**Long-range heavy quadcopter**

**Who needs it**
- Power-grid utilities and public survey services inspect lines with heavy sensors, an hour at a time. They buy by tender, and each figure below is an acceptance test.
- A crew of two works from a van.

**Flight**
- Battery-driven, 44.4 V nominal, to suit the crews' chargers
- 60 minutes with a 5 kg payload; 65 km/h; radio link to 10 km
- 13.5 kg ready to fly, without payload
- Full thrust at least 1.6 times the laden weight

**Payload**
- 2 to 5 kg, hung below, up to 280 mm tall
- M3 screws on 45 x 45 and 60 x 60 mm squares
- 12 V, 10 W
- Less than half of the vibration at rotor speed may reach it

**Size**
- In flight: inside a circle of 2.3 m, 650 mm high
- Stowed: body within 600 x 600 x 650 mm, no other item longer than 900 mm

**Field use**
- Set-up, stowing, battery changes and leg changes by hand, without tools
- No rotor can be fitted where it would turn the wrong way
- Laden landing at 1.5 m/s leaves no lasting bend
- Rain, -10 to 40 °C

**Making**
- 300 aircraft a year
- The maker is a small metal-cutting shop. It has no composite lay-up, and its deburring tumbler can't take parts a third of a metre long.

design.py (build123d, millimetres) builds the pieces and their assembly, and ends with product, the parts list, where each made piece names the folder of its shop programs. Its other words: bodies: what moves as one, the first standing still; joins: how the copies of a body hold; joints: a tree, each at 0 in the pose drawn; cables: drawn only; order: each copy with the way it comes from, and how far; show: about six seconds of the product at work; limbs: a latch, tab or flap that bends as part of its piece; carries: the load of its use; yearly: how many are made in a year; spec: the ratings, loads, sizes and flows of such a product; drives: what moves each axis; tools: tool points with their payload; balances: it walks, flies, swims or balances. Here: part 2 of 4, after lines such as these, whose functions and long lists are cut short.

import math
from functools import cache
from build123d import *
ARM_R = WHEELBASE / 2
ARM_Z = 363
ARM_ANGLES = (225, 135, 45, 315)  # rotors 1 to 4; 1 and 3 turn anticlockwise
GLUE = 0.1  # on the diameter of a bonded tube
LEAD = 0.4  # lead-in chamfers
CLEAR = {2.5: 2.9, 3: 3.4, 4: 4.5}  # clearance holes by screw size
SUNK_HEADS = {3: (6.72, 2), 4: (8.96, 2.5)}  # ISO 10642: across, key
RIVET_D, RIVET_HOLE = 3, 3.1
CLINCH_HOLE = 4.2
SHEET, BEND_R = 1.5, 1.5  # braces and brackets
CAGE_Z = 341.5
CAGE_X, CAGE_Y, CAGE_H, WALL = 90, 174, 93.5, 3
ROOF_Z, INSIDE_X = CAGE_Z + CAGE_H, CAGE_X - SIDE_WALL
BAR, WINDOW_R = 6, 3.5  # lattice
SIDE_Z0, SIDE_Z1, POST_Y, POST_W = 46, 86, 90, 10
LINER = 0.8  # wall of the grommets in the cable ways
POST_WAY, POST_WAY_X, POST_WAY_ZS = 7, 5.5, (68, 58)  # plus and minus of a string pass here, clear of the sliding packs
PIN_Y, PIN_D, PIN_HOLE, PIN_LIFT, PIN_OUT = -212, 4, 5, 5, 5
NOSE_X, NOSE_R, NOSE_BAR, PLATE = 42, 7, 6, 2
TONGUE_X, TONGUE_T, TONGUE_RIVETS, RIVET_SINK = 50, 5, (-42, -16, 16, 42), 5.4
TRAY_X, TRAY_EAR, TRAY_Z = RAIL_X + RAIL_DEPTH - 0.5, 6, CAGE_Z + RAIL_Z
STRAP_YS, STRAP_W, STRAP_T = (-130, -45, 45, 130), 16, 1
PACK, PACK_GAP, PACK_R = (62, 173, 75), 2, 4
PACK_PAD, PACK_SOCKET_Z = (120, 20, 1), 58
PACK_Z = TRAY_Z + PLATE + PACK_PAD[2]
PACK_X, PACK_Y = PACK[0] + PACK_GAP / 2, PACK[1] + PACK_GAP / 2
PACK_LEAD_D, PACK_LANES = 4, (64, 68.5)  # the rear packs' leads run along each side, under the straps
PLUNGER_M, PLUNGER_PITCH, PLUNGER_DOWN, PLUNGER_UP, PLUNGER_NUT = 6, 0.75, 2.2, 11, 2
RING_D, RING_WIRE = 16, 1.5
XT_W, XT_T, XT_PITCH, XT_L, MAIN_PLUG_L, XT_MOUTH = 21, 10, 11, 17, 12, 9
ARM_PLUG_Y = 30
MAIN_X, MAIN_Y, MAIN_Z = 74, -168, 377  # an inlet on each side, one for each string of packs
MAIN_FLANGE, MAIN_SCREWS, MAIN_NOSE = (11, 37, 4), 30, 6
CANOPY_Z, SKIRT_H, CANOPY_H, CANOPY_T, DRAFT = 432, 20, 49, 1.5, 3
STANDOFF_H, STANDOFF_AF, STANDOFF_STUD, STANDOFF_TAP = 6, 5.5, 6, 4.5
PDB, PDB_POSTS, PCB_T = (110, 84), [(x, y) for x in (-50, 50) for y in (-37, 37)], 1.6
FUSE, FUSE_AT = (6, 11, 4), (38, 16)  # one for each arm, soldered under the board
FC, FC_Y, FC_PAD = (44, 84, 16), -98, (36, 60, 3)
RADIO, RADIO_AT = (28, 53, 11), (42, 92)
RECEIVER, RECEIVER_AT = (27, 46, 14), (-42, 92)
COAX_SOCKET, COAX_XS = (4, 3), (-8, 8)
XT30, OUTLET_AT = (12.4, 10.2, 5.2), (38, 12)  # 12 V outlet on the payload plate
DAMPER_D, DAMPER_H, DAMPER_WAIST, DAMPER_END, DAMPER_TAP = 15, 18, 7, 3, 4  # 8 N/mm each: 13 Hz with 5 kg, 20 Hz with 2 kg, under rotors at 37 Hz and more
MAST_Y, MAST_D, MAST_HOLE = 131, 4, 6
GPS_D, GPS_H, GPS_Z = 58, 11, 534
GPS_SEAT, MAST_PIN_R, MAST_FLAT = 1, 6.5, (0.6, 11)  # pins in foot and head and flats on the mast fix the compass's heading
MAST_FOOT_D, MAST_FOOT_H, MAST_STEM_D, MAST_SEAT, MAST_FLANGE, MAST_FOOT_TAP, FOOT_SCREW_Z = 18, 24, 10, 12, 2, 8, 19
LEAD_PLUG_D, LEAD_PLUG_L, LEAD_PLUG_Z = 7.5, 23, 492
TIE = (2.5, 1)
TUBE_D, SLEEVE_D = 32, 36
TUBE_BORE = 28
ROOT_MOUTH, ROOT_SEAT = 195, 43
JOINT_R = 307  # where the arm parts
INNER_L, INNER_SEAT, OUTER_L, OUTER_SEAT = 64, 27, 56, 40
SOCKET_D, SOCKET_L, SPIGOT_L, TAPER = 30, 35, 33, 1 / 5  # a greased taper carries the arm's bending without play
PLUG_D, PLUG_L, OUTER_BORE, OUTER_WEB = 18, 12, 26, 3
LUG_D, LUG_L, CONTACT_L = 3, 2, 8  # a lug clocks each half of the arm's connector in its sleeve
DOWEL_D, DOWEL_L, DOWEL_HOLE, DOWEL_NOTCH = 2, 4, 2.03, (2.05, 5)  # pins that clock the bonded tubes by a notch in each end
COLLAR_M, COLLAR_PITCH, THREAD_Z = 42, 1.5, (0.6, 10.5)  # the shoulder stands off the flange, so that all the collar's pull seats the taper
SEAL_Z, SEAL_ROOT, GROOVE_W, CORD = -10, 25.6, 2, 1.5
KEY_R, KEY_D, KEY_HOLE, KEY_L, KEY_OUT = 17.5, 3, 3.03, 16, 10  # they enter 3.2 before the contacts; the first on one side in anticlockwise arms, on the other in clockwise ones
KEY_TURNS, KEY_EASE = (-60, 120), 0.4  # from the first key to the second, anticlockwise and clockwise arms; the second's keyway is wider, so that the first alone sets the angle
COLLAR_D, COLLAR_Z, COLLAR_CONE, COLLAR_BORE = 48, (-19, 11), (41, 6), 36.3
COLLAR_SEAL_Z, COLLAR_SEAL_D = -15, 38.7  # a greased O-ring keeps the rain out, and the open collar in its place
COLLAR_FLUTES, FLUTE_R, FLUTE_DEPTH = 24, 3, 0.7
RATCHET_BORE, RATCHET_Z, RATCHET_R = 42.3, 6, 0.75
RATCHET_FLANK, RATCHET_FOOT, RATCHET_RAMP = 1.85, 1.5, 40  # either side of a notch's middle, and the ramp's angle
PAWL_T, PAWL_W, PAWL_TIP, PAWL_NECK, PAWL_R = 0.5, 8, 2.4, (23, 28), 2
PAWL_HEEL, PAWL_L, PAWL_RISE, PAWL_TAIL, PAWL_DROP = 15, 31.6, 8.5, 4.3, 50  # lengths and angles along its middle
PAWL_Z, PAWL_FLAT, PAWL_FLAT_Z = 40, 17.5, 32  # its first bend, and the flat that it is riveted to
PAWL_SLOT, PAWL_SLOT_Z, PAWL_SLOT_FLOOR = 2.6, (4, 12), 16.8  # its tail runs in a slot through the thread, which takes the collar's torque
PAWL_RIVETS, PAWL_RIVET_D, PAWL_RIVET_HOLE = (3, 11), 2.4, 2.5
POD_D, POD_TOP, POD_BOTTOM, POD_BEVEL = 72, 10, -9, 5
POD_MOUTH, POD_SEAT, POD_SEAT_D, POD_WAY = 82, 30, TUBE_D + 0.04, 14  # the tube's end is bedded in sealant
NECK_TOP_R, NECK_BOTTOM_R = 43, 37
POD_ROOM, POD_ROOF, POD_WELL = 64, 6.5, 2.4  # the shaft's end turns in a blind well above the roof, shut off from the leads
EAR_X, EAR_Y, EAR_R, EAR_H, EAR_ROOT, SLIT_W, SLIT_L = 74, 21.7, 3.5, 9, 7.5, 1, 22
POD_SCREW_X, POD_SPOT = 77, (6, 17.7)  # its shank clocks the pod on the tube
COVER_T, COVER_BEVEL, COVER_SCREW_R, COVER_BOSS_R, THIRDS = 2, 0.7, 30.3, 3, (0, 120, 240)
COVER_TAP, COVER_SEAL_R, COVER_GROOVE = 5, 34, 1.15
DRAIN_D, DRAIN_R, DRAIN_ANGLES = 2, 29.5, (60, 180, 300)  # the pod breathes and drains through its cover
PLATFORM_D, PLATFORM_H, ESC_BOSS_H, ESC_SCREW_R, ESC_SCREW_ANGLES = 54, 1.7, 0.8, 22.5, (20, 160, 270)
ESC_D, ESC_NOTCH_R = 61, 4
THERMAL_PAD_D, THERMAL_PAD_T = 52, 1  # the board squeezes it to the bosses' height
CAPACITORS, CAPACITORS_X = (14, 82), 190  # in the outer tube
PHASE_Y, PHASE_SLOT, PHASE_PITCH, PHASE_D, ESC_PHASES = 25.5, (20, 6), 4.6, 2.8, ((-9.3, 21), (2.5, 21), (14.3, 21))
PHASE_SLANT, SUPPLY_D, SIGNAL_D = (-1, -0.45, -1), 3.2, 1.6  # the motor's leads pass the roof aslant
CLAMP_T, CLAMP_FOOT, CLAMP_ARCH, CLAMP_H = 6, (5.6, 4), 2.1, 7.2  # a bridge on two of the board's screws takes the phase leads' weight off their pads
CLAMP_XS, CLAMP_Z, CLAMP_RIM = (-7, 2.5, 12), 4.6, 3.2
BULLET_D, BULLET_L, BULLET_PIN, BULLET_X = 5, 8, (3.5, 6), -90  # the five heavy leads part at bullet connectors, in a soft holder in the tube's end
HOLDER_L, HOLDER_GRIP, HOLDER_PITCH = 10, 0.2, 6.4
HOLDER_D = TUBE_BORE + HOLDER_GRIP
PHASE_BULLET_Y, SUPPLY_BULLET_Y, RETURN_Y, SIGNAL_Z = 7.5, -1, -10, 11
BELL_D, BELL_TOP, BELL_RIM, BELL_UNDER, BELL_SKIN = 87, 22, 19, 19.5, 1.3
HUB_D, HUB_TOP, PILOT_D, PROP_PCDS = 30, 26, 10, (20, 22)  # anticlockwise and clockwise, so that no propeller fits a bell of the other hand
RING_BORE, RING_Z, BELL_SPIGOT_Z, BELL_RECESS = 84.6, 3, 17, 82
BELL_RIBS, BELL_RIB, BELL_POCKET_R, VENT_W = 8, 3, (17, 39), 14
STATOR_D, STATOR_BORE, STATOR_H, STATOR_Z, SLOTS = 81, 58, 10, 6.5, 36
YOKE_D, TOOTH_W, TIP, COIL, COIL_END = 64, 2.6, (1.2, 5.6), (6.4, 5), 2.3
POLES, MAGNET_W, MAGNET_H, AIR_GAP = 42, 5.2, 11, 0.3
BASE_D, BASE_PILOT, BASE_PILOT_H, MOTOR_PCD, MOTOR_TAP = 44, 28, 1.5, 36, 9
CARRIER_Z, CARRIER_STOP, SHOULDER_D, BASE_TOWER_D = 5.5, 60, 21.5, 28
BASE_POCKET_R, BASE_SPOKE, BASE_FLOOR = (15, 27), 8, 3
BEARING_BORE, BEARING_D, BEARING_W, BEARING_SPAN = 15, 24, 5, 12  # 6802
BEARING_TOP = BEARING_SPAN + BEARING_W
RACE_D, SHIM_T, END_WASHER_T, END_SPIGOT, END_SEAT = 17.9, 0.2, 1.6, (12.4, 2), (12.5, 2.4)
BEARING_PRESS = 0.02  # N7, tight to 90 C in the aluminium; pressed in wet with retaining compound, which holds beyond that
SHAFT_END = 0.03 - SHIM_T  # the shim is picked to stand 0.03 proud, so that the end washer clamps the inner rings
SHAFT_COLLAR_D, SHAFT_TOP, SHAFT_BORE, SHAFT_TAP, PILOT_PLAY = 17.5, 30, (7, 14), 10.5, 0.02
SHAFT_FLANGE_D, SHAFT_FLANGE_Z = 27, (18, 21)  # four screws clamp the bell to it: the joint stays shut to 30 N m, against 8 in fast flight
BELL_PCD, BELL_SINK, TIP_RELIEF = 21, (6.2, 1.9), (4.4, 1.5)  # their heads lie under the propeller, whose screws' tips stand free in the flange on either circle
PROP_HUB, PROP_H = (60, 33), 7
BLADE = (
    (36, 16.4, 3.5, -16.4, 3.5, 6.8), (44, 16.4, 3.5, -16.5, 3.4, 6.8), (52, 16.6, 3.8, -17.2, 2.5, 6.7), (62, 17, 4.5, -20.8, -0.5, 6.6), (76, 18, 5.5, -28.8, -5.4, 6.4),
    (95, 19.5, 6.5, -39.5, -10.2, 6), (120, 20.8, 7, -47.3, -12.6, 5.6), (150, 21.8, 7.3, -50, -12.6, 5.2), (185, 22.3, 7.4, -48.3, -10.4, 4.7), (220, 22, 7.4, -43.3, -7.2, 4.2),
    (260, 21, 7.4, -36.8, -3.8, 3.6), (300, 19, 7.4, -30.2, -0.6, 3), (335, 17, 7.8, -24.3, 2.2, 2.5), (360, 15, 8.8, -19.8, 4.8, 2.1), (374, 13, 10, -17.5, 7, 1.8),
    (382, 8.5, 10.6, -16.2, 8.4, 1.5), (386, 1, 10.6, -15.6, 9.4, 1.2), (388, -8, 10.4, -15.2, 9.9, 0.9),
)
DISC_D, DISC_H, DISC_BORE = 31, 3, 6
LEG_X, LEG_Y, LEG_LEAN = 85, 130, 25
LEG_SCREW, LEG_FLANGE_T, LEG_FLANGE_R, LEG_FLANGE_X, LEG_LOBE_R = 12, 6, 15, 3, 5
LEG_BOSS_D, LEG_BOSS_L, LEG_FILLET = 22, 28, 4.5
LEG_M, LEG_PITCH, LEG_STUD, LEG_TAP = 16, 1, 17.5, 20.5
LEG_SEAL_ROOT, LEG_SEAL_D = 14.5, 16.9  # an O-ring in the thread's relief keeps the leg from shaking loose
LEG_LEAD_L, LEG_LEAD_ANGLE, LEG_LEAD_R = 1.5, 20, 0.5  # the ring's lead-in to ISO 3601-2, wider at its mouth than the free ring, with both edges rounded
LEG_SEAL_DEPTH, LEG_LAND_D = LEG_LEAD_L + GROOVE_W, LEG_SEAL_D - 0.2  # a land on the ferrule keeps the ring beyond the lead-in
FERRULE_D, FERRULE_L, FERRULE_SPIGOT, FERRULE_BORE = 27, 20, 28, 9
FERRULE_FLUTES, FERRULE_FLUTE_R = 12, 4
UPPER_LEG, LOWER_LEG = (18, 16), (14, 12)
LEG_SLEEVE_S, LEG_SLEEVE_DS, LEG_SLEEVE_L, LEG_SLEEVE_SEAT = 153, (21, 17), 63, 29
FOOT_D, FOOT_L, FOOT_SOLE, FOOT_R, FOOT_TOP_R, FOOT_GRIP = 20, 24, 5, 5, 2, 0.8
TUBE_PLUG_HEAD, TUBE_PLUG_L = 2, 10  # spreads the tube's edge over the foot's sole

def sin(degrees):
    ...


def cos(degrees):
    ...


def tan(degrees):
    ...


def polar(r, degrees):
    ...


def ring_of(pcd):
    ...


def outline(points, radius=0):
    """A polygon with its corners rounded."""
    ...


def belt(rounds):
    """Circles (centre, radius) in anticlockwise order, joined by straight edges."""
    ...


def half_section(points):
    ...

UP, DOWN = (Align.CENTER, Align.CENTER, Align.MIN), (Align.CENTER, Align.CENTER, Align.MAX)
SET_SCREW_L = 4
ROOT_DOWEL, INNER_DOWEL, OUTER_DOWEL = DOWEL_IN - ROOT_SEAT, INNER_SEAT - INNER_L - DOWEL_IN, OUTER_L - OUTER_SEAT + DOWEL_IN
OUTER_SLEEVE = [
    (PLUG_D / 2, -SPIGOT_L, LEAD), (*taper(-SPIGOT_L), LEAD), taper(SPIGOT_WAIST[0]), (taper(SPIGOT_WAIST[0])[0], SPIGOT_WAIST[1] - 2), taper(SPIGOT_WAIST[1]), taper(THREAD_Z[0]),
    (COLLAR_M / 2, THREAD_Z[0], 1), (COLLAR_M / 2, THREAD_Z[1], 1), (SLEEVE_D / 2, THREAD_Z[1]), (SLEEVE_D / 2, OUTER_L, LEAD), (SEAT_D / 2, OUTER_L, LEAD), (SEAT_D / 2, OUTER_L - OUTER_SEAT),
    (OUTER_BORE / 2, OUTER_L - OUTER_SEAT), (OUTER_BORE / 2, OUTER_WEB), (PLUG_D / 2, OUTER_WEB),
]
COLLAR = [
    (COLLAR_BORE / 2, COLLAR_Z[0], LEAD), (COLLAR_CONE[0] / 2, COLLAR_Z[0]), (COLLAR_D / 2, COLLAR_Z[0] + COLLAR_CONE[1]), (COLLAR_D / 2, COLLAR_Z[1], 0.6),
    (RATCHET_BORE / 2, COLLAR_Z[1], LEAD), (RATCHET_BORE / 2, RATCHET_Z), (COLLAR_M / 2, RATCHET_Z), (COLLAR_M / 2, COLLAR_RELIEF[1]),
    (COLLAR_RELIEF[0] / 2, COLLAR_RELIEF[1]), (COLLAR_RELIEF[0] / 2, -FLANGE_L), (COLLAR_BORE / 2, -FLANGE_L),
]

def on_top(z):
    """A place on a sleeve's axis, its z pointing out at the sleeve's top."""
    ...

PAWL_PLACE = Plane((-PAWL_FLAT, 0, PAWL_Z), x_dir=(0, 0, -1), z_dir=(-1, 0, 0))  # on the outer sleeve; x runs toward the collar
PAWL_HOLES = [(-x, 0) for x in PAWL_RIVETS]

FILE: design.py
def pawl_slot():
    """On the pawl's flat."""
    return Pos(PAWL_Z - sum(PAWL_SLOT_Z) / 2, 0) * SlotOverall(PAWL_SLOT_Z[1] - PAWL_SLOT_Z[0], PAWL_SLOT, mode=Mode.PRIVATE)


def make_outer_sleeve():
    """It serves both hands: the first key goes into one of two holes, the second into a third, and the connector's lug into one of two notches."""
    guide = pawl_slot()
    with BuildPart() as sleeve:
        revolve(half_section(OUTER_SLEEVE), Axis.Z)
        with BuildSketch(Plane.XY.offset(SEAL_Z)):  # O-ring groove
            Circle(SOCKET_D / 2)
            Circle(SEAL_ROOT / 2, mode=Mode.SUBTRACT)
        extrude(amount=GROOVE_W / 2, both=True, mode=Mode.SUBTRACT)
        with Locations((0, KEY_R), (0, -KEY_R), polar(KEY_R, 90 + KEY_TURNS[0])):
            Cylinder(KEY_HOLE / 2, KEY_L - KEY_OUT, align=UP, mode=Mode.SUBTRACT)
        with Locations(on_top(OUTER_DOWEL)):
            Cylinder(DOWEL_HOLE / 2, SLEEVE_D, align=UP, mode=Mode.SUBTRACT)
        with Locations((PLUG_D / 2, 0, -SPIGOT_L), (-PLUG_D / 2, 0, -SPIGOT_L)):
            Cylinder(LUG_D / 2, LUG_L, align=UP, mode=Mode.SUBTRACT)
        with Locations((-PAWL_FLAT, 0, PAWL_FLAT_Z)):  # the pawl's flat, rivets and slot
            Box(SLEEVE_D, SLEEVE_D, OUTER_L, align=(Align.MAX, Align.CENTER, Align.MIN), mode=Mode.SUBTRACT)
        with Locations(*[PAWL_PLACE.location * Pos(x, y) for x, y in PAWL_HOLES]):
            Hole(PAWL_RIVET_HOLE / 2, PAWL_FLAT)
        extrude(PAWL_PLACE.offset(PAWL_SLOT_FLOOR - PAWL_FLAT) * guide, COLLAR_M / 2, dir=(-1, 0, 0), mode=Mode.SUBTRACT)
    return sleeve.part


@cache
def pawl_section():
    """As (x, z), from its first bend."""
    root = Vector(0, PAWL_T / 2)
    knuckle = root + Vector(polar(PAWL_L, PAWL_RISE))
    with BuildSketch() as section:
        with BuildLine():
            FilletPolyline(root - Vector(PAWL_HEEL, 0), root, knuckle, knuckle + Vector(polar(PAWL_TAIL, -PAWL_DROP)), radius=PAWL_R + PAWL_T / 2)
        trace(line_width=PAWL_T)
    return section.sketch


def pawl_plan(neck, end):
    half = [(-PAWL_HEEL, PAWL_W / 2), (neck[0], PAWL_W / 2), (neck[1], PAWL_TIP / 2), (end, PAWL_TIP / 2)]
    with BuildSketch() as plan:
        add(outline(half + [(x, -y) for x, y in half[::-1]]))
        fillet([v for v in plan.vertices() if v.X < end], 1)
        with Locations(*PAWL_HOLES):
            Circle(PAWL_RIVET_HOLE / 2, mode=Mode.SUBTRACT)
    return plan.sketch


def make_pawl():
    with BuildPart() as pawl:
        extrude(Plane.XZ * pawl_section(), PAWL_W / 2, both=True)
        extrude(pawl_plan(PAWL_NECK, PAWL_L + PAWL_TAIL), PAWL_W, both=True, mode=Mode.INTERSECT)
    return pawl.part


RATCHET_TURN = 180 / COLLAR_FLUTES  # the notches lie between the flutes


def ratchet_notch():
    """One notch on the x axis, from the foot of its flank to the foot of its ramp; the pawl's knuckle lies on its floor."""
    floor, inside = PAWL_FLAT + pawl_section().bounding_box().max.Y, COLLAR_M / 2 - 0.5
    return [(inside, RATCHET_FLANK), (floor, RATCHET_FLANK), (floor, -RATCHET_FOOT), (inside, -RATCHET_FOOT - (floor - inside) / tan(RATCHET_RAMP))]


def flute_radius(d, cutter=FLUTE_R):
    return d / 2 - FLUTE_DEPTH + cutter


def make_collar():
    with BuildSketch() as notch:
        add(outline(ratchet_notch()))
        fillet(notch.vertices().group_by(Axis.X)[-1], RATCHET_R)
    with BuildPart() as collar:
        revolve(half_section(COLLAR), Axis.Z)
        with Locations((0, 0, COLLAR_SEAL_Z)):
            Cylinder(COLLAR_SEAL_D / 2, GROOVE_W, mode=Mode.SUBTRACT)
        with PolarLocations(flute_radius(COLLAR_D), COLLAR_FLUTES):
            Cylinder(FLUTE_R, 2 * COLLAR_D, mode=Mode.SUBTRACT)
        with BuildSketch(Plane.XY.offset(RATCHET_Z)):
            with PolarLocations(0, COLLAR_FLUTES, RATCHET_TURN):
                add(notch.sketch)
        extrude(amount=COLLAR_Z[1] - RATCHET_Z, mode=Mode.SUBTRACT)
    return collar.part


@cache
def pod_room():
    """The pod's room in plan, round the three bosses for its cover."""
    with BuildSketch() as room:
        Circle(POD_ROOM / 2)
        with PolarLocations(COVER_SCREW_R, len(THIRDS)):
            Circle(COVER_BOSS_R, mode=Mode.SUBTRACT)
        fillet(room.vertices(), WINDOW_R)
    return room.sketch


@cache
def pod_skin():
    """The pod's outside: drum, tube socket and clamp ears."""
    far = SLEEVE_D / 2
    with BuildPart() as skin:
        with BuildSketch(Plane.YZ):
            Circle(SLEEVE_D / 2)
        extrude(amount=-POD_MOUTH)
        for r, z, s in ((NECK_TOP_R, POD_TOP, 1), (NECK_BOTTOM_R, POD_BOTTOM, -1)):  # the neck clears bell and cover
            revolve(half_section([(0, z), (r, z), (r + far, z + s * far), (0, z + s * far)]), Axis.Z, mode=Mode.SUBTRACT)
        revolve(half_section([(0, POD_BOTTOM), (POD_D / 2, POD_BOTTOM), (POD_D / 2, POD_TOP, POD_BEVEL), (0, POD_TOP)]), Axis.Z)
        with BuildSketch():
            with BuildLine():
                Line((-EAR_X - EAR_ROOT, far - 2), (-EAR_X + EAR_ROOT, far - 2))
                CenterArc((-EAR_X, EAR_Y), EAR_R, 30, 120)
                Line((-EAR_X + EAR_ROOT, far - 2), (-EAR_X + EAR_R * cos(30), EAR_Y + EAR_R * sin(30)))
                Line((-EAR_X - EAR_ROOT, far - 2), (-EAR_X - EAR_R * cos(30), EAR_Y + EAR_R * sin(30)))
            make_face()
            mirror(about=Plane.XZ)
        extrude(amount=EAR_H / 2, both=True)
    return skin.part


EAR_HOLES = [(-EAR_X, s * EAR_Y) for s in (-1, 1)]
COVER_HOLES, ESC_HOLES = [polar(COVER_SCREW_R, a) for a in THIRDS], [polar(ESC_SCREW_R, a) for a in ESC_SCREW_ANGLES]
DRAIN_HOLES = [polar(DRAIN_R, a) for a in DRAIN_ANGLES]
POD_WAY_L = POD_MOUTH - POD_ROOM / 2 + 1


def make_pod():
    with BuildPart() as pod:
        add(pod_skin())
        with Locations(Plane((-POD_MOUTH, 0, 0), z_dir=(-1, 0, 0))):
            CounterSinkHole(POD_SEAT_D / 2, POD_SEAT_D / 2 + LEAD, POD_SEAT, 90)
            Hole(POD_WAY / 2, POD_WAY_L)
        extrude(Plane.XY.offset(POD_BOTTOM) * pod_room(), POD_ROOF - POD_BOTTOM, mode=Mode.SUBTRACT)
        with Locations((0, 0, POD_TOP)):
            Hole(BASE_PILOT / 2, POD_WELL)
        with BuildSketch(Plane.XY.offset(POD_TOP)):  # the motor's screws and leads
            with Locations(*ring_of(MOTOR_PCD)):
                Circle(CLEAR[4] / 2)
            with Locations((0, PHASE_Y)):
                SlotOverall(*PHASE_SLOT)
        extrude(amount=POD_ROOF - POD_TOP, mode=Mode.SUBTRACT)
        with Locations(*[(x, y, POD_BOTTOM) for x, y in COVER_HOLES]):
            Cylinder(1.25, COVER_TAP, align=UP, mode=Mode.SUBTRACT)
            Cylinder(1.025, COVER_TAP + 1.5, align=UP, mode=Mode.SUBTRACT)
        with Locations(*EAR_HOLES):
            Cylinder(CLEAR[3] / 2, EAR_H / 2, align=UP, mode=Mode.SUBTRACT)
            Cylinder(1.5, EAR_H / 2, align=DOWN, mode=Mode.SUBTRACT)
        with Locations((-POD_MOUTH, 0)):
            Box(2 * SLIT_L, POD_D, SLIT_W, mode=Mode.SUBTRACT)
        with Locations((-POD_SCREW_X, 0, SLEEVE_D / 2)):
            CounterBoreHole(1.25, POD_SPOT[0] / 2, SLEEVE_D / 2 - POD_SPOT[1], SLEEVE_D / 2)
    return pod.part


def make_pod_cover():
    """Its joint face lies at z = 0."""
    with BuildPart() as cover:
        Cylinder(POD_D / 2, COVER_T, align=DOWN)
        chamfer(cover.edges().sort_by(Axis.Z)[0], COVER_BEVEL)
        Cylinder(PLATFORM_D / 2, PLATFORM_H, align=UP)  # carries the controller's heat
        with Locations(*ESC_HOLES):
            Cylinder(COVER_BOSS_R, PLATFORM_H + ESC_BOSS_H, align=UP)
            Hole(1.25)
        with Locations(*COVER_HOLES):
            Hole(CLEAR[2.5] / 2)
        with Locations(*DRAIN_HOLES):
            Hole(DRAIN_D / 2)
        with BuildSketch():  # O-ring groove
            Circle(COVER_SEAL_R + GROOVE_W / 2)
            Circle(COVER_SEAL_R - GROOVE_W / 2, mode=Mode.SUBTRACT)
        extrude(amount=-COVER_GROOVE, mode=Mode.SUBTRACT)
    return cover.part


def make_thermal_pad():
    with BuildPart() as pad:
        with BuildSketch():
            Circle(THERMAL_PAD_D / 2)
            with Locations(*ESC_HOLES):
                Circle(COVER_BOSS_R + 1.5, mode=Mode.SUBTRACT)
        extrude(amount=THERMAL_PAD_T)
    return pad.part


def make_speed_controller():
    with BuildPart() as board:
        with BuildSketch():
            Circle(ESC_D / 2)
            with Locations(*COVER_HOLES):
                Circle(ESC_NOTCH_R, mode=Mode.SUBTRACT)
            with Locations(*ESC_HOLES):
                Circle(1.35, mode=Mode.SUBTRACT)
        extrude(amount=PCB_T)
    return board.part


CLAMP_X, CLAMP_Y = ESC_HOLES[0]


@cache
def clamp_flat():
    """The bridge as (x, height over the board)."""
    (foot, high), end, left, right = CLAMP_FOOT, CLAMP_X + CLAMP_FOOT[0] / 2, CLAMP_XS[0] - CLAMP_RIM, CLAMP_XS[-1] + CLAMP_RIM
    arch = [(-end, high), (-end, 0), (foot - end, 0), (foot - end, CLAMP_ARCH)]
    with BuildSketch() as flat:
        add(outline(arch + [(-x, y) for x, y in arch[::-1]] + [(right, high), (right, CLAMP_H), (left, CLAMP_H), (left, high)]))
        fillet([v for v in flat.vertices() if abs(v.X) < end - 1 and v.Y > 1], 1.5)
        with Locations(*[(x, CLAMP_Z) for x in CLAMP_XS]):
            Circle(PHASE_D / 2, mode=Mode.SUBTRACT)
    return flat.sketch


def make_lead_clamp():
    with BuildPart() as clamp:
        extrude(clamp_flat(), CLAMP_T, dir=(0, 0, 1))
        with Locations(*[Plane((s * CLAMP_X, 0, CLAMP_T / 2), z_dir=(0, 1, 0)) for s in (-1, 1)]):
            Hole(CLEAR[2.5] / 2)
    return clamp.part


# Places in the holder, as (y, z) of the pod
PHASE_SEATS, RETURN_SEATS = [[(y, k * HOLDER_PITCH) for k in (-1, 0, 1)] for y in (PHASE_BULLET_Y, RETURN_Y)]
SUPPLY_SEATS = [(SUPPLY_BULLET_Y, s * HOLDER_PITCH / 2) for s in (1, -1)]


def make_bullet_holder():
    """Grips both halves of each bullet; the leads that pass it lie in notches."""
    with BuildPart() as holder:
        with BuildSketch():
            Circle(HOLDER_D / 2)
            with Locations(*PHASE_SEATS, *SUPPLY_SEATS):
                Circle((BULLET_D - HOLDER_GRIP) / 2, mode=Mode.SUBTRACT)
            for y, z in RETURN_SEATS:
                SlotCenterPoint((y - HOLDER_PITCH, z), (y, z), PHASE_D, mode=Mode.SUBTRACT)
            SlotCenterPoint((0, SIGNAL_Z + HOLDER_PITCH), (0, SIGNAL_Z), SIGNAL_D, mode=Mode.SUBTRACT)
        extrude(amount=HOLDER_L / 2, both=True)
    return holder.part


# Motor

STATOR_TOP, BEARING_SEAT = STATOR_Z + STATOR_H, BEARING_D - BEARING_PRESS
MOTOR_BASE = [
    (BEARING_SEAT / 2, -BASE_PILOT_H, LEAD), (BASE_PILOT / 2 - 0.03, -BASE_PILOT_H, LEAD), (BASE_PILOT / 2 - 0.03, 0), (BASE_D / 2, 0, LEAD), (BASE_D / 2, CARRIER_Z),
    (CARRIER_STOP / 2, CARRIER_Z), (CARRIER_STOP / 2, STATOR_Z), (STATOR_BORE / 2 - 0.03, STATOR_Z), (STATOR_BORE / 2 - 0.03, STATOR_TOP, LEAD),
    (BASE_TOWER_D / 2, STATOR_TOP), (BASE_TOWER_D / 2, BEARING_TOP + LEAD), (BEARING_SEAT / 2, BEARING_TOP + LEAD, LEAD),
    (BEARING_SEAT / 2, BEARING_SPAN), (SHOULDER_D / 2, BEARING_SPAN), (SHOULDER_D / 2, BEARING_W), (BEARING_SEAT / 2, BEARING_W),
]
BELL_SEAT_Z, BELL_SEAT_R = SHAFT_FLANGE_Z[1], SHAFT_FLANGE_D / 2 + 0.25
BELL = [
    (PILOT_D / 2, BELL_SEAT_Z, 0.6), (BELL_SEAT_R, BELL_SEAT_Z), (BELL_SEAT_R, BELL_UNDER), (BELL_RECESS / 2, BELL_UNDER), (BELL_RECESS / 2, BELL_SPIGOT_Z),
    (RING_BORE / 2 - 0.03, BELL_SPIGOT_Z, 0.3), (RING_BORE / 2 - 0.03, BELL_RIM), (BELL_D / 2, BELL_RIM), (BELL_D / 2, BELL_TOP, LEAD), (HUB_D / 2, BELL_TOP), (HUB_D / 2, HUB_TOP, LEAD), (PILOT_D / 2, HUB_TOP),
]
BELL_HOLES = [polar(BELL_PCD / 2, 90 * k) for k in range(4)]
FLUX_RING = [(RING_BORE / 2, RING_Z), (BELL_D / 2, RING_Z, 0.3), (BELL_D / 2, BELL_RIM), (RING_BORE / 2, BELL_RIM)]
JOURNAL_R, SEAT_R = BEARING_BORE / 2, (PILOT_D - PILOT_PLAY) / 2

SHAFT = [
    (END_SEAT[0] / 2, SHAFT_END), (JOURNAL_R, SHAFT_END, 0.3), (JOURNAL_R, BEARING_TOP), (SHAFT_COLLAR_D / 2, BEARING_TOP), (SHAFT_COLLAR_D / 2, SHAFT_FLANGE_Z[0]),
    (SHAFT_FLANGE_D / 2, SHAFT_FLANGE_Z[0], 0.3), (SHAFT_FLANGE_D / 2, BELL_SEAT_Z, 0.3), (SEAT_R, BELL_SEAT_Z), (SEAT_R, SHAFT_TOP, 0.5),
    (SHAFT_BORE[0] / 2, SHAFT_TOP), (SHAFT_BORE[0] / 2, SHAFT_BORE[1]), (1.65, SHAFT_BORE[1]), (1.65, SHAFT_TAP), (2, SHAFT_TAP), (2, END_SEAT[1]), (END_SEAT[0] / 2, END_SEAT[1]),
]
END_WASHER = [
    (SUNK_HEADS[4][0] / 2, 0), (RACE_D / 2, 0, 0.3), (RACE_D / 2, END_WASHER_T), (END_SPIGOT[0] / 2, END_WASHER_T), (END_SPIGOT[0] / 2, END_WASHER_T + END_SPIGOT[1]),
    (CLEAR[4] / 2, END_WASHER_T + END_SPIGOT[1]), (CLEAR[4] / 2, (SUNK_HEADS[4][0] - CLEAR[4]) / 2),
]
SPACER_H = BEARING_SPAN - BEARING_W  # faced to suit the base's shoulder, which sets the bearings' play
SPACER = [(JOURNAL_R + 0.05, 0), (SHAFT_COLLAR_D / 2, 0, 0.3), (SHAFT_COLLAR_D / 2, SPACER_H), (JOURNAL_R + 0.05, SPACER_H)]
DISC = [(DISC_BORE / 2, 0), (DISC_D / 2, 0), (DISC_D / 2, DISC_H, 1), (DISC_BORE / 2, DISC_H, LEAD)]


def sectors(radii, count, rib, start, corner):
    """Pockets between straight ribs."""
    with BuildSketch() as sketch:
        Circle(radii[1])
        Circle(radii[0], mode=Mode.SUBTRACT)
        with PolarLocations(radii[1] / 2 + 1, count, start):
            Rectangle(radii[1], rib, mode=Mode.SUBTRACT)
        fillet(sketch.vertices(), corner)
    return sketch.sketch


def base_pockets():
    return sectors(BASE_POCKET_R, 4, BASE_SPOKE, 45, WINDOW_R)


def bell_pockets():
    return sectors(BELL_POCKET_R, BELL_RIBS, BELL_RIB, 180 / BELL_RIBS, WINDOW_R)


def make_motor_base():
    with BuildPart() as base:
        revolve(half_section(MOTOR_BASE), Axis.Z)
        extrude(Plane.XY.offset(BASE_FLOOR) * base_pockets(), STATOR_TOP, mode=Mode.SUBTRACT)
        with Locations(*ring_of(MOTOR_PCD)):
            Cylinder(2, MOTOR_TAP, align=UP, mode=Mode.SUBTRACT)
            Cylinder(1.65, STATOR_TOP, align=UP, mode=Mode.SUBTRACT)
    return base.part


def make_bell(pcd):
    with BuildPart() as bell:
        revolve(half_section(BELL), Axis.Z)
        with BuildSketch(Plane.XY.offset(BELL_TOP - BELL_SKIN)):  # ribs that fan the windings, and vents through the rim
            add(bell_pockets())
            with PolarLocations(BELL_RECESS / 2, BELL_RIBS):
                Rectangle(8, VENT_W)
        extrude(amount=BELL_SPIGOT_Z - BELL_TOP, mode=Mode.SUBTRACT)
        with Locations(*ring_of(pcd)):
            Hole(1.5)
        with Locations(*[(x, y, HUB_TOP) for x, y in BELL_HOLES]):
            CounterBoreHole(CLEAR[3] / 2, BELL_SINK[0] / 2, BELL_SINK[1])
    return bell.part


def make_flux_ring():
    with BuildPart() as ring:
        revolve(half_section(FLUX_RING), Axis.Z)
    return ring.part


def make_motor_shaft():
    with BuildPart() as shaft:
        revolve(half_section(SHAFT), Axis.Z)
        with Locations(*BELL_HOLES):
            Hole(1.5)
        with Locations(*[(x, y, BELL_SEAT_Z) for x, y in ring_of(BELL_PCD)]):
            Hole(TIP_RELIEF[0] / 2, TIP_RELIEF[1])
    return shaft.part


def make_end_washer():
    with BuildPart() as washer:
        revolve(half_section(END_WASHER), Axis.Z)
    return washer.part


def make_inner_spacer():
    with BuildPart() as spacer:
        revolve(half_section(SPACER), Axis.Z)
    return spacer.part


def make_clamp_disc():
    with BuildPart() as disc:
        revolve(half_section(DISC), Axis.Z)
        with Locations(*ring_of(PROP_PCDS[0]), *[polar(PROP_PCDS[1] / 2, 90 * k) for k in range(4)]):  # turned by 45 degrees, it serves the other hand
            Hole(CLEAR[3] / 2)
    return disc.part


# Leg: z runs down along it, x points up and out

FLOOR_PLANE = Plane((0, 0, 0), x_dir=(cos(LEG_LEAN), 0, sin(LEG_LEAN)), z_dir=(-sin(LEG_LEAN), 0, cos(LEG_LEAN)))
FLANGE_HOLES = [polar(LEG_SCREW / cos(45), a) for a in (90, 180, 270)]
FERRULE = [
    (FERRULE_BORE / 2, -LEG_STUD), (LEG_M / 2, -LEG_STUD, 0.8), (LEG_M / 2, -LEG_SEAL_DEPTH), (LEG_SEAL_ROOT / 2, -LEG_SEAL_DEPTH), (LEG_SEAL_ROOT / 2, -LEG_LEAD_L),
    (LEG_LAND_D / 2, -LEG_LEAD_L), (LEG_LAND_D / 2, 0), (FERRULE_D / 2, 0, 1.5), (FERRULE_D / 2, FERRULE_L, 1),
    ((UPPER_LEG[1] - GLUE) / 2, FERRULE_L), ((UPPER_LEG[1] - GLUE) / 2, FERRULE_L + FERRULE_SPIGOT, 0.6), (FERRULE_BORE / 2 + 1.5, FERRULE_L + FERRULE_SPIGOT), (FERRULE_BORE / 2 + 1.5, 4), (FERRULE_BORE / 2, 4),
]
LEG_SLEEVE = [
    ((UPPER_LEG[0] + GLUE) / 2, 0, 0.3), (LEG_SLEEVE_DS[0] / 2, 0, LEAD), (LEG_SLEEVE_DS[0] / 2, LEG_SLEEVE_SEAT + 1), (LEG_SLEEVE_DS[1] / 2, LEG_SLEEVE_SEAT + 3), (LEG_SLEEVE_DS[1] / 2, LEG_SLEEVE_L, LEAD),
    ((LOWER_LEG[0] + GLUE) / 2, LEG_SLEEVE_L, 0.3), ((LOWER_LEG[0] + GLUE) / 2, LEG_SLEEVE_L - LEG_SLEEVE_SEAT), (LOWER_LEG[1] / 2, LEG_SLEEVE_L - LEG_SLEEVE_SEAT), (LOWER_LEG[1] / 2, LEG_SLEEVE_SEAT),
    ((UPPER_LEG[0] + GLUE) / 2, LEG_SLEEVE_SEAT),
]
LEG_L = FOOT_R + (CAGE_Z - FOOT_R - (FOOT_D / 2 - FOOT_R) * sin(LEG_LEAN)) / cos(LEG_LEAN)
UPPER_LEG_S, LOWER_LEG_S = LEG_BOSS_L + FERRULE_L, LEG_SLEEVE_S + LEG_SLEEVE_L - LEG_SLEEVE_SEAT


@cache
def leg_flange():
    """Three lobes and the boss's foot."""
    return belt([(Vector(LEG_FLANGE_X, 0), LEG_FLANGE_R), *[(Vector(p), LEG_LOBE_R) for p in FLANGE_HOLES]])


@cache
def leg_seal_seat():
    """The O-ring's bore and its lead-in, as (r, z) from the boss's end."""
    bore, mouth, rim = LEG_SEAL_D / 2, LEG_SEAL_D / 2 + LEG_LEAD_L * tan(LEG_LEAD_ANGLE), LEG_BOSS_D / 2
    with BuildSketch() as section:
        add(outline([(0, -LEG_SEAL_DEPTH), (bore, -LEG_SEAL_DEPTH), (bore, -LEG_LEAD_L), (mouth, 0), (rim, 0), (rim, 1), (0, 1)]))
        fillet([v for v in section.vertices() if 0 < v.X < rim and v.Y > -LEG_SEAL_DEPTH], LEG_LEAD_R)
    return section.sketch


def make_leg_socket():
    with BuildPart() as socket:
        Cylinder(LEG_BOSS_D / 2, LEG_BOSS_L, align=UP)
        split(bisect_by=FLOOR_PLANE.offset(LEG_FLANGE_T - 1), keep=Keep.TOP)
        with Locations(FLOOR_PLANE):
            Box(3 * LEG_BOSS_D, 3 * LEG_BOSS_D, LEG_FLANGE_T, align=UP)
        fillet(socket.edges().filter_by(GeomType.ELLIPSE), LEG_FILLET)
        with BuildSketch(FLOOR_PLANE):
            Circle(3 * LEG_BOSS_D)
            add(leg_flange(), mode=Mode.SUBTRACT)
        extrude(amount=LEG_FLANGE_T + LEG_FILLET, mode=Mode.SUBTRACT)
        with Locations((0, 0, LEG_BOSS_L)):
            Hole(LEG_M / 2, LEG_TAP)
            Hole((LEG_M - LEG_PITCH) / 2, 2 * LEG_BOSS_L)
        revolve(Pos(0, 0, LEG_BOSS_L) * (Plane.XZ * leg_seal_seat()), Axis.Z, mode=Mode.SUBTRACT)
        with BuildSketch(FLOOR_PLANE):
            with Locations(*FLANGE_HOLES):
                Circle(2)
        extrude(amount=LEG_FLANGE_T + 1, mode=Mode.SUBTRACT)
    return socket.part


def make_leg_ferrule():
    with BuildPart() as ferrule:
        revolve(half_section(FERRULE), Axis.Z)
        with PolarLocations(flute_radius(FERRULE_D, FERRULE_FLUTE_R), FERRULE_FLUTES):
            Cylinder(FERRULE_FLUTE_R, FERRULE_L, align=UP, mode=Mode.SUBTRACT)
    return ferrule.part


def make_leg_sleeve():
    with BuildPart() as sleeve:
        revolve(half_section(LEG_SLEEVE), Axis.Z)
    return sleeve.part


def make_foot():
    with BuildPart() as foot:
        Cylinder(FOOT_D / 2, FOOT_L, align=UP)
        fillet(foot.edges().sort_by(Axis.Z)[-1], FOOT_R)
        fillet(foot.edges().sort_by(Axis.Z)[0], FOOT_TOP_R)
        Cylinder((LOWER_LEG[0] - FOOT_GRIP) / 2, FOOT_L - FOOT_SOLE, align=UP, mode=Mode.SUBTRACT)
    return foot.part


# Bought units

def make_ring(d, bore, height, edge=0.0):
    """Tubes, races, washers and shims."""
    with BuildPart() as ring:
        with BuildSketch():
            Circle(d / 2)
            Circle(bore / 2, mode=Mode.SUBTRACT)
        extrude(amount=height)
        if edge:
            chamfer(ring.edges().filter_by(GeomType.CIRCLE), edge)
    return ring.part


def make_tube(d, bore, length):
    return make_ring(d, bore, length, 0.25)


INNER_TUBE_L = JOINT_R - INNER_L + INNER_SEAT - ROOT_MOUTH + ROOT_SEAT
OUTER_TUBE_R = JOINT_R + OUTER_L - OUTER_SEAT


def make_inner_tube():
    with BuildPart() as tube:
        add(make_tube(TUBE_D, TUBE_BORE, INNER_TUBE_L))
        with BuildSketch(Plane.YZ):  # notches for the pins, in line
            with Locations((0, 0), (0, INNER_TUBE_L)):
                SlotOverall(2 * DOWEL_NOTCH[1], DOWEL_NOTCH[0], rotation=90)
        extrude(amount=TUBE_D, mode=Mode.SUBTRACT)
    return tube.part


def make_outer_tube():
    with BuildPart() as tube:
        add(make_tube(TUBE_D, TUBE_BORE, ARM_R - POD_MOUTH + POD_SEAT - OUTER_TUBE_R))
        with Locations(on_top(ARM_R - POD_SCREW_X - OUTER_TUBE_R)):
            Cylinder(1.275, TUBE_D, align=UP, mode=Mode.SUBTRACT)
        with BuildSketch(Plane.YZ):  # notch for the pin
            SlotOverall(2 * DOWEL_NOTCH[1], DOWEL_NOTCH[0], rotation=90)
        extrude(amount=TUBE_D, mode=Mode.SUBTRACT)
        with Locations(*[on_top(JOINT_R + PAWL_Z + x - OUTER_TUBE_R) for x in PAWL_RIVETS]):  # drilled through the sleeve once bonded
            Cylinder(PAWL_RIVET_HOLE / 2, TUBE_D, align=DOWN, mode=Mode.SUBTRACT)
    return tube.part


def blade_section(r, lead_y, lead_z, tail_y, tail_z, thick):
    """Back, nose, face and tail at one radius; from the hub outward a bar turns into an aerofoil."""
    foil = sin(90 * min(max((r - BELL_D / 2) / 55, 0), 1)) ** 2
    lead, chord = Vector(r, lead_y, lead_z), Vector(0, tail_y - lead_y, tail_z - lead_z)
    up = Vector(0, chord.Z, -chord.Y).normalized()
    stations = ((0.05, 0.58), (0.15, 0.89), (0.3, 1), (0.5, 0.89), (0.7, 0.62), (0.87, 0.33), (1, 0.14))
    back, face = [[lead + chord * t + up * thick * (foil * 1.8 * t * (1 - t) + side * (1 - foil + foil * h) / 2) for t, h in stations] for side in (1, -1)]
    steps = [t for t, _ in stations]
    return Face(Wire([Edge.make_spline(back, parameters=steps), Edge.make_line(back[-1], face[-1]), Edge.make_spline(face, parameters=steps), Edge.make_spline([face[0], lead, back[0]])]))


@cache
def make_propeller_ccw(pcd=PROP_PCDS[0]):
    with BuildPart() as blade:
        loft([blade_section(PROP_HUB[0] / 2 - 2, PROP_HUB[1] / 2 - 0.1, PROP_H / 2, 0.1 - PROP_HUB[1] / 2, PROP_H / 2, PROP_H - 0.2), *[blade_section(*row) for row in BLADE]])
    with BuildPart() as propeller:
        Box(*PROP_HUB, PROP_H, align=UP)
        with PolarLocations(0, 2):
            add(blade.part)
        Hole(PILOT_D / 2 + 0.05)
        with Locations(*ring_of(pcd)):
            Hole(1.6)
    return propeller.part


def make_propeller_cw():
    with BuildPart() as propeller:
        add(mirror(make_propeller_ccw(PROP_PCDS[1]), Plane.XZ, mode=Mode.PRIVATE))
    return propeller.part


def make_stator():
    with BuildPart() as stator:
        with BuildSketch():
            Circle(STATOR_D / 2)
            Circle(STATOR_D / 2 - TIP[0], mode=Mode.SUBTRACT)
            with PolarLocations(STATOR_D / 2, SLOTS, 180 / SLOTS):
                Rectangle(4 * TIP[0], math.pi * STATOR_D / SLOTS - TIP[1], mode=Mode.SUBTRACT)
            with PolarLocations((STATOR_D + YOKE_D - 2) / 4, SLOTS):
                Rectangle((STATOR_D - YOKE_D) / 2, TOOTH_W)
            Circle(YOKE_D / 2)
            Circle(STATOR_BORE / 2, mode=Mode.SUBTRACT)
        extrude(amount=STATOR_H)
        with PolarLocations((STATOR_D / 2 - TIP[0] + YOKE_D / 2) / 2, SLOTS):
            with Locations((0, 0, STATOR_H / 2)):
                Box(*COIL, STATOR_H + 2 * COIL_END)
    return stator.part


def make_magnet_ring():
    with BuildPart() as magnets:
        add(make_ring(RING_BORE - 0.04, STATOR_D + 2 * AIR_GAP, MAGNET_H))
        with PolarLocations(STATOR_D / 2, POLES):
            Box(6, math.pi * RING_BORE / POLES - MAGNET_W, MAGNET_H - 0.6, align=UP, mode=Mode.SUBTRACT)  # a comb holds the magnets at their pitch
    return magnets.part


def make_bearing_outer():
    with BuildPart() as ring:
        add(make_ring(BEARING_D, RACE_D + 0.2, BEARING_W, 0.3))
        with Locations((0, 0, 0), (0, 0, BEARING_W)):
            Cylinder(SHOULDER_D / 2 - 0.2, 0.6, mode=Mode.SUBTRACT)  # shields
    return ring.part


def make_tube_plug():
    """Its head stands on the tube's end at z = 0."""
    with BuildPart() as plug:
        Cylinder(LOWER_LEG[0] / 2, TUBE_PLUG_HEAD, align=UP)
        Cylinder(LOWER_LEG[1] / 2 + 0.02, TUBE_PLUG_L, align=DOWN)
        chamfer([plug.edges().sort_by(Axis.Z)[k] for k in (0, -1)], 0.8)
    return plug.part


def make_o_ring(radius):
    with BuildPart() as ring:
        Torus(radius, CORD / 2)
    return ring.part


def make_edge_grommet(width, length, radius, panel):
    """Lines a cable way; its lip lies on z = 0."""
    with BuildPart() as grommet:
        for grow, amount, mode in ((0, -panel, Mode.ADD), (LINER / 2, LINER, Mode.ADD), (-LINER, 2 * panel, Mode.SUBTRACT)):
            with BuildSketch():
                RectangleRounded(width + 2 * grow, length + 2 * grow, radius + grow)
            extrude(amount=amount, both=mode == Mode.SUBTRACT, mode=mode)
    return grommet.part


def make_post_grommet():
    with BuildPart() as grommet:
        Cylinder(POST_WAY / 2, POST_W, align=DOWN)
        Cylinder(POST_WAY / 2 + LINER, LINER, align=UP)
        Hole(POST_WAY / 2 - LINER)
    return grommet.part


def make_pod_grommet():
    """Shuts the slot round the three phase leads; its lip lies on z = 0."""
    with BuildPart() as grommet:
        for grow, amount in ((0, POD_ROOF - POD_TOP), (LINER, LINER / 2)):
            with BuildSketch():
                SlotOverall(PHASE_SLOT[0] + grow, PHASE_SLOT[1] + grow)
            extrude(amount=amount)
        with Locations(*[Plane((k * PHASE_PITCH, 0, (POD_ROOF - POD_TOP) / 2), z_dir=PHASE_SLANT) for k in (-1, 0, 1)]):
            Hole(PHASE_D / 2)
    return grommet.part


def make_capacitor_pack():
    with BuildPart() as pack:
        Cylinder(CAPACITORS[0] / 2, CAPACITORS[1], align=UP)
        fillet(pack.edges().filter_by(GeomType.CIRCLE), 1)
    return pack.part


def make_arm_fuse():
    with BuildPart() as fuse:
        Box(*FUSE, align=DOWN)
    return fuse.part


def make_payload_socket():
    with BuildPart() as socket:
        Box(*XT30, align=UP)
        chamfer(socket.edges().filter_by(Axis.X).group_by(Axis.Y)[0], 1.5)
        with Locations(Plane((-XT30[0] / 2, 0, XT30[2] / 2), z_dir=(-1, 0, 0), x_dir=(0, 1, 0))):
            with GridLocations(5, 0, 2, 1):
                Hole(1, 6)
    return socket.part


ARM_PINS = ((4, 0, 3.5), (-4, 0, 3.5), (1.5, 6, 1.5), (-1.5, 6, 1.5))  # they mate one way round only


def make_arm_socket():
    with BuildPart() as socket:
        Cylinder((PLUG_D - GLUE) / 2, PLUG_L, align=DOWN)
        Cylinder(PLUG_D / 2 + 1, 0.8, align=UP)
        with Locations((PLUG_D / 2, 0)):
            Cylinder((LUG_D - GLUE) / 2, LUG_L - 0.2, align=DOWN)
        for x, y, d in ARM_PINS:
            with Locations((x, y, 0.8)):
                CounterSinkHole(d / 2 + 0.1, d / 2 + 0.5, CONTACT_L + 1, 90)
    return socket.part


def make_arm_plug():
    with BuildPart() as plug:
        Cylinder((PLUG_D - GLUE) / 2, PLUG_L, align=UP)
        Cylinder(PLUG_D / 2 + 1, 0.5, align=DOWN)
        with Locations((PLUG_D / 2, 0)):
            Cylinder((LUG_D - GLUE) / 2, LUG_L - 0.2, align=UP)
        for x, y, d in ARM_PINS:
            with Locations((x, y)):
                Cylinder(d / 2, CONTACT_L, align=DOWN)
        chamfer(plug.edges().group_by(Axis.Z)[0], LEAD)
    return plug.part


def make_bullet_socket():
    """In its sleeve; its mouth lies at z = 0."""
    with BuildPart() as socket:
        Cylinder(BULLET_D / 2, BULLET_L, align=DOWN)
        Hole(BULLET_PIN[0] / 2, BULLET_PIN[1] + 0.2)
    return socket.part


def make_bullet_plug():
    with BuildPart() as plug:
        Cylinder(BULLET_D / 2, BULLET_L, align=UP)
        Cylinder(BULLET_PIN[0] / 2, BULLET_PIN[1], align=DOWN)
        chamfer(plug.edges().sort_by(Axis.Z)[0], LEAD)
    return plug.part


def xt_outline(less=0.0):
    """The keyed section of an XT90."""
    with BuildSketch() as sketch:
        Rectangle(XT_T - 2 * less, XT_W - 2 * less)
        chamfer(sketch.vertices().group_by(Axis.Y)[0], 3 - less)
        fillet(sketch.vertices().group_by(Axis.Y)[-1], 1.5 - less / 2)
    return sketch.sketch


def make_xt_socket(length=XT_L):
    """Its mouth lies at z = 0."""
    with BuildPart() as socket:
        extrude(xt_outline(), -length)
        extrude(xt_outline(1), -XT_MOUTH, mode=Mode.SUBTRACT)
        with GridLocations(0, XT_PITCH, 1, 2):
            with Locations((0, 0, -length)):
                Cylinder(2.6, 2, align=UP, mode=Mode.SUBTRACT)  # solder cups
    return socket.part


def make_xt_plug(length=XT_L):
    with BuildPart() as plug:
        extrude(xt_outline(), length)
        extrude(xt_outline(1.02), 0.2 - XT_MOUTH)
        with GridLocations(0, XT_PITCH, 1, 2):
            with Locations((0, 0, length)):
                Hole(2.6, 2)  # solder cups
    return plug.part


def make_main_socket():
    with BuildPart() as socket:
        add(make_xt_socket())
        with BuildSketch(Plane.XY.offset(-MAIN_NOSE - SHEET)):
            RectangleRounded(*MAIN_FLANGE[:2], 3)
            add(xt_outline(0.5), mode=Mode.SUBTRACT)
            with GridLocations(0, MAIN_SCREWS, 1, 2):
                Circle(1.25, mode=Mode.SUBTRACT)
        extrude(amount=-MAIN_FLANGE[2])
    return socket.part


PACK_SOCKET = Plane((0, -PACK[1] / 2, PACK_SOCKET_Z), x_dir=(0, 0, 1), z_dir=(0, -1, 0))


def make_pack():
    with BuildPart() as pack:
        Box(*PACK, align=UP)
        fillet(pack.edges(), PACK_R)
        extrude(PACK_SOCKET * xt_outline(1.03), -XT_MOUTH, mode=Mode.SUBTRACT)
    return pack.part


def make_strap():
    under = PACK_Z - TRAY_Z
    side = [(PACK_X - 0.2, 0.2, 0.2), *[(PACK_X + PACK_LEAD_D / 2, under + z, PACK_LEAD_D / 2) for z in PACK_LANES], (PACK_X - PACK_R, under + PACK[2] - PACK_R, PACK_R)]
    rounds = side + [(-x, z, r) for x, z, r in side[::-1]]
    with BuildPart() as strap:
        for grow, mode in ((STRAP_T, Mode.ADD), (0, Mode.SUBTRACT)):
            extrude(Plane.XZ * belt([(Vector(x, z), r + grow) for x, z, r in rounds]), STRAP_W / 2, both=True, mode=mode)
    return strap.part


def make_plunger_body():
    """Its hexagon seats at z = 0."""
    with BuildPart() as body:
        with BuildSketch():
            RegularPolygon(4, 6, major_radius=False)
        extrude(amount=3)
        Cylinder(PLUNGER_M / 2, PLUNGER_UP, align=UP)
        Cylinder(PLUNGER_M / 2, PLUNGER_DOWN + PLATE, align=DOWN)
        Hole(PIN_D / 2 + 0.03)
    return body.part


def make_plunger_pin():
    with BuildPart() as pin:
        Cylinder(PIN_D / 2, PLUNGER_UP, align=UP)
        Cylinder(PIN_D / 2, PLUNGER_DOWN + PLATE + PIN_OUT, align=DOWN)
        chamfer(pin.edges().sort_by(Axis.Z)[0], 0.3)
        with Locations((0, 0, PLUNGER_UP)):
            Cylinder(PLUNGER_M / 2 - 0.5, 4, align=UP)
        with Locations(Pos(0, 0, PLUNGER_UP + 2 + RING_D / 2) * Rot(90, 0, 0)):
            Torus(RING_D / 2, RING_WIRE / 2)
    return pin.part


def make_flight_controller():
    with BuildPart() as case:
        Box(*FC, align=UP)
        fillet(case.edges().filter_by(Axis.Z), 5)
        chamfer(case.edges().group_by(Axis.Z)[-1], 1)
        with Locations((-FC[0] / 2, 0, FC[2] / 2), (FC[0] / 2, 0, FC[2] / 2)):
            with GridLocations(0, 16, 1, 4):
                Box(2, 10, 4.5, mode=Mode.SUBTRACT)  # keyed sockets
    return case.part


def make_telemetry_radio():
    with BuildPart() as radio:
        Box(*RADIO, align=UP)
        fillet(radio.edges().filter_by(Axis.Z), 3)
        with Locations(Plane((0, RADIO[1] / 2, RADIO[2] / 2), z_dir=(0, 1, 0))):
            Cylinder(COAX_SOCKET[0] / 2, COAX_SOCKET[1], align=UP)
    return radio.part


def make_radio_receiver():
    with BuildPart() as receiver:
        Box(*RECEIVER, align=UP)
        fillet(receiver.edges().filter_by(Axis.Z), 3)
        with Locations(*[Plane((x, RECEIVER[1] / 2, RECEIVER[2] / 2), z_dir=(0, 1, 0)) for x in COAX_XS]):
            Cylinder(COAX_SOCKET[0] / 2, COAX_SOCKET[1], align=UP)
    return receiver.part


def make_aerial(length, width, thick):
    with BuildPart() as aerial:
        with BuildSketch():
            RectangleRounded(length, width, 1)
        extrude(amount=thick)
    return aerial.part


def make_satellite_receiver():
    with BuildPart() as disc:
        with BuildSketch(Plane.XZ) as section:
            with BuildLine():
                Polyline((0, GPS_H), (0, 0), (GPS_D / 2 - 5, 0), (GPS_D / 2, 2), (GPS_D / 2, 6))
                TangentArc((0, GPS_H), (GPS_D / 2, 6), tangent=(1, 0))
            make_face()
            fillet(section.vertices().group_by(Axis.X)[-1], 2)
        revolve(axis=Axis.Z)
        Cylinder((MAST_FOOT_D + GLUE) / 2, GPS_SEAT, align=UP, mode=Mode.SUBTRACT)  # seat and pin hole
        with Locations((0, -MAST_PIN_R, GPS_SEAT)):
            Cylinder((DOWEL_D + GLUE) / 2, DOWEL_L / 2 + 0.5, align=UP, mode=Mode.SUBTRACT)
    return disc.part


def make_lead_plug():
    with BuildPart() as plug:
        Cylinder(LEAD_PLUG_D / 2, LEAD_PLUG_L, align=UP)
        chamfer(plug.edges().filter_by(GeomType.CIRCLE), 1.5)
    return plug.part


def make_cable_tie():
    """Round the mast at the origin and the plug beside it."""
    with BuildPart() as tie:
        for grow, mode in ((TIE[1], Mode.ADD), (0, Mode.SUBTRACT)):
            extrude(belt([(Vector(0, 0), MAST_D / 2 + grow), (Vector(LEAD_PLUG_X, 0), LEAD_PLUG_D / 2 + grow)]), TIE[0] / 2, both=True, mode=mode)
        with Locations((LEAD_PLUG_X - LEAD_PLUG_D / 2 - 2, 0)):
            Box(3.5, 4.6, 4.6)
    return tie.part


def make_grommet(hole, bore):
    """The panel lies under z = 0."""
    with BuildPart() as grommet:
        with Locations((0, 0, -CANOPY_T / 2)):
            Cylinder(hole / 2 + 1.5, CANOPY_T + 2.4)
            fillet(grommet.edges().filter_by(GeomType.CIRCLE), 0.8)
            Hole(bore / 2)
        with Locations((0, 0, -CANOPY_T)):
            add(make_ring(2 * hole, hole, CANOPY_T), mode=Mode.SUBTRACT)
    return grommet.part


def make_damper():
    with BuildPart() as damper:
        with BuildSketch(Plane.XZ):
            with BuildLine():
                r, low, high = DAMPER_D / 2, DAMPER_END, DAMPER_H - DAMPER_END
                Polyline((r, high), (r, DAMPER_H), (0, DAMPER_H), (0, 0), (r, 0), (r, low))
                ThreePointArc((r, low), (DAMPER_WAIST / 2, DAMPER_H / 2), (r, high))
            make_face()
        revolve(axis=Axis.Z)
        with Locations((0, 0, 0), (0, 0, DAMPER_H)):
            Cylinder(2, 2 * DAMPER_TAP + 2, mode=Mode.SUBTRACT)
    return damper.part


BUTTON_HEADS = {2.5: (4.7, 1.4, 1.5), 3: (5.7, 1.65, 2), 4: (7.6, 2.2, 2.5)}  # ISO 7380: across, high, key
CAP_HEADS = {2.5: (4.5, 2.5, 2), 3: (5.5, 3, 2.5)}  # ISO 4762


@cache
def make_screw(d, length, cap=False):
    across, high, key = (CAP_HEADS if cap else BUTTON_HEADS)[d]
    with BuildPart() as screw:
        with BuildSketch(Plane.XZ):
            with BuildLine():
                rim = high - d / 10 if cap else 0.15 * high
                Polyline((key * 0.6, high), (0, high), (0, -length), (0.38 * d, -length), (d / 2, 0.12 * d - length), (d / 2, 0), (across / 2, 0), (across / 2, rim))
                if cap:
                    Polyline((across / 2, rim), (across / 2 - d / 10, high), (key * 0.6, high))
                else:
                    RadiusArc((key * 0.6, high), (across / 2, rim), 0.6 * across)
            make_face()
        revolve(axis=Axis.Z)
        with BuildSketch(Plane.XY.offset(high)):
            RegularPolygon(key / 2, 6, major_radius=False)
        extrude(amount=-0.58 * high, mode=Mode.SUBTRACT)
    return screw.part


@cache
def make_sunk_screw(d, length):
    """Its head's face lies at z = 0."""
    across, key = SUNK_HEADS[d]
    with BuildPart() as screw:
        revolve(half_section([(0, 0), (across / 2, 0), (d / 2, (d - across) / 2), (d / 2, -length, d / 10), (0, -length)]), Axis.Z)
        with BuildSketch():
            RegularPolygon(key / 2, 6, major_radius=False)
        extrude(amount=-0.37 * d, mode=Mode.SUBTRACT)
    return screw.part


def make_blind_rivet(grip):
    """As set, with its mandrel's stub."""
    r = PAWL_RIVET_D / 2
    with BuildPart() as rivet:
        revolve(half_section([(0, 1), (0.7 * r, 1), (2.5, 0.35), (2.5, 0), (r, 0), (r, -grip), (1.75, -grip - 0.6), (r, -grip - 2 * r), (0, -grip - 2.8 * r)]), Axis.Z)
    return rivet.part

def make_rivet(grip):
    with BuildPart() as rivet:
        with BuildSketch(Plane.XZ):
            with BuildLine():
                across, high = 0.875 * RIVET_D, 0.6 * RIVET_D
                Polyline((across, 0), (RIVET_D / 2, 0), (RIVET_D / 2, -grip), (across, -grip))
                TangentArc((0, -grip - high), (across, -grip), tangent=(1, 0))
                Line((0, -grip - high), (0, high))
                TangentArc((0, high), (across, 0), tangent=(1, 0))
            make_face()
        revolve(axis=Axis.Z)
    return rivet.part


def make_flush_rivet(grip):
    with BuildPart() as rivet:
        with BuildSketch(Plane.XZ):
            with BuildLine():
                rim, high = 0.875 * RIVET_D, 0.6 * RIVET_D
                Polyline((0, -grip - high), (0, 0), (RIVET_SINK / 2, 0), (RIVET_D / 2, (RIVET_D - RIVET_SINK) / 2), (RIVET_D / 2, -grip), (rim, -grip))
                TangentArc((0, -grip - high), (rim, -grip), tangent=(1, 0))
            make_face()
        revolve(axis=Axis.Z)
    return rivet.part


def make_dowel(d, length):
    with BuildPart() as dowel:
        Cylinder(d / 2, length, align=UP)
        chamfer(dowel.edges().filter_by(GeomType.CIRCLE), d / 10)
    return dowel.part


def make_clinch_nut():
    with BuildPart() as nut:
        Cylinder(3.15, 1.5, align=UP)
        Cylinder(CLINCH_HOLE / 2, 0.9, align=DOWN)
        Hole(1.5)
    return nut.part


def make_nut(d, across, high):
    with BuildPart() as nut:
        with BuildSketch():
            RegularPolygon(across / 2, 6, major_radius=False)
            Circle(d / 2, mode=Mode.SUBTRACT)
        extrude(amount=high)
    return nut.part


def make_set_screw():
    with BuildPart() as screw:
        Cylinder(1.5, SET_SCREW_L, align=DOWN)
        chamfer(screw.edges().sort_by(Axis.Z)[0], 0.36)
        with BuildSketch():
            RegularPolygon(0.75, 6, major_radius=False)
        extrude(amount=-1.2, mode=Mode.SUBTRACT)
    return screw.part


def make_standoff(stud):
    with BuildPart() as standoff:
        Cylinder(0.59 * STANDOFF_AF, STANDOFF_H, align=UP)
        chamfer(standoff.edges().filter_by(GeomType.CIRCLE), 0.08 * STANDOFF_AF)
        with BuildSketch():
            RegularPolygon(STANDOFF_AF / 2, 6, major_radius=False, rotation=30)
        extrude(amount=STANDOFF_H, mode=Mode.INTERSECT)
        with Locations((0, 0, STANDOFF_H)):
            Cylinder(1.5, STANDOFF_TAP, align=DOWN, mode=Mode.SUBTRACT)
        Cylinder(1.175, 0.75, align=DOWN)  # undercut
        with Locations((0, 0, -0.75)):
            Cylinder(1.5, stud - 0.75, align=DOWN)
        chamfer(standoff.edges().group_by(Axis.Z)[0], 0.3)
    return standoff.part


# Places

FLIP = Rot(180, 0, 0)
ARMS = [Rot(0, 0, a) * Pos(0, 0, ARM_Z) for a in ARM_ANGLES]  # x runs out along the arm
ALONG = Plane((0, 0, 0), x_dir=(0, 0, 1), z_dir=(1, 0, 0)).location  # a turned piece on the arm, its x up
HANDS = [Rot(180 * (k % 2), 0, 0) for k in range(len(ARMS))]
ROOTS = [arm * Pos(ROOT_MOUTH, 0, 0) * hand for arm, hand in zip(ARMS, HANDS)]
JOINTS = [arm * Pos(JOINT_R, 0, 0) * hand * ALONG for arm, hand in zip(ARMS, HANDS)]
SLEEVES = [arm * Pos(JOINT_R, 0, 0) * ALONG for arm in ARMS]
PAWLS = [sleeve * PAWL_PLACE.location for sleeve in SLEEVES]
PODS = [arm * Pos(ARM_R, 0, 0) for arm in ARMS]
MOTORS = [pod * Pos(0, 0, POD_TOP) for pod in PODS]
PROPS = [motor * Pos(0, 0, HUB_TOP) * Rot(0, 0, 90) for motor in MOTORS]
SIGNS = [(round(cos(a) / cos(45)), round(sin(a) / cos(45))) for a in ARM_ANGLES]
LEGS = [Pos(sx * LEG_X, sy * LEG_Y, CAGE_Z) * Rot(0, 0, a) * Rot(0, -LEG_LEAN, 0) * FLIP for (sx, sy), a in zip(SIGNS, ARM_ANGLES)]
ARM_PLUG_X = CAGE_X + XT_T / 2
ARM_PLUGS = [Plane((sx * ARM_PLUG_X, sy * ARM_PLUG_Y, ARM_Z), x_dir=(-sy, 0, 0), z_dir=(0, sy, 0)).location for sx, sy in SIGNS]
MAIN_PLUGS = [Plane((s * MAIN_X, MAIN_Y - MAIN_NOSE, MAIN_Z), x_dir=(1, 0, 0), z_dir=(0, -1, 0)).location for s in (-1, 1)]
PHASE_BULLETS = [Plane((BULLET_X, y, z), z_dir=(1, 0, 0)).location for y, z in PHASE_SEATS]
SUPPLY_BULLETS = [Plane((BULLET_X, y, z), z_dir=(s, 0, 0)).location for (y, z), s in zip(SUPPLY_SEATS, (1, -1))]  # opposite genders: plus and minus can't be crossed
POSTS = [Pos(sx * INSIDE_X, sy * POST_Y, CAGE_Z) * Rot(0, 0, 90 - 90 * sx) for sx, sy in SIGNS]
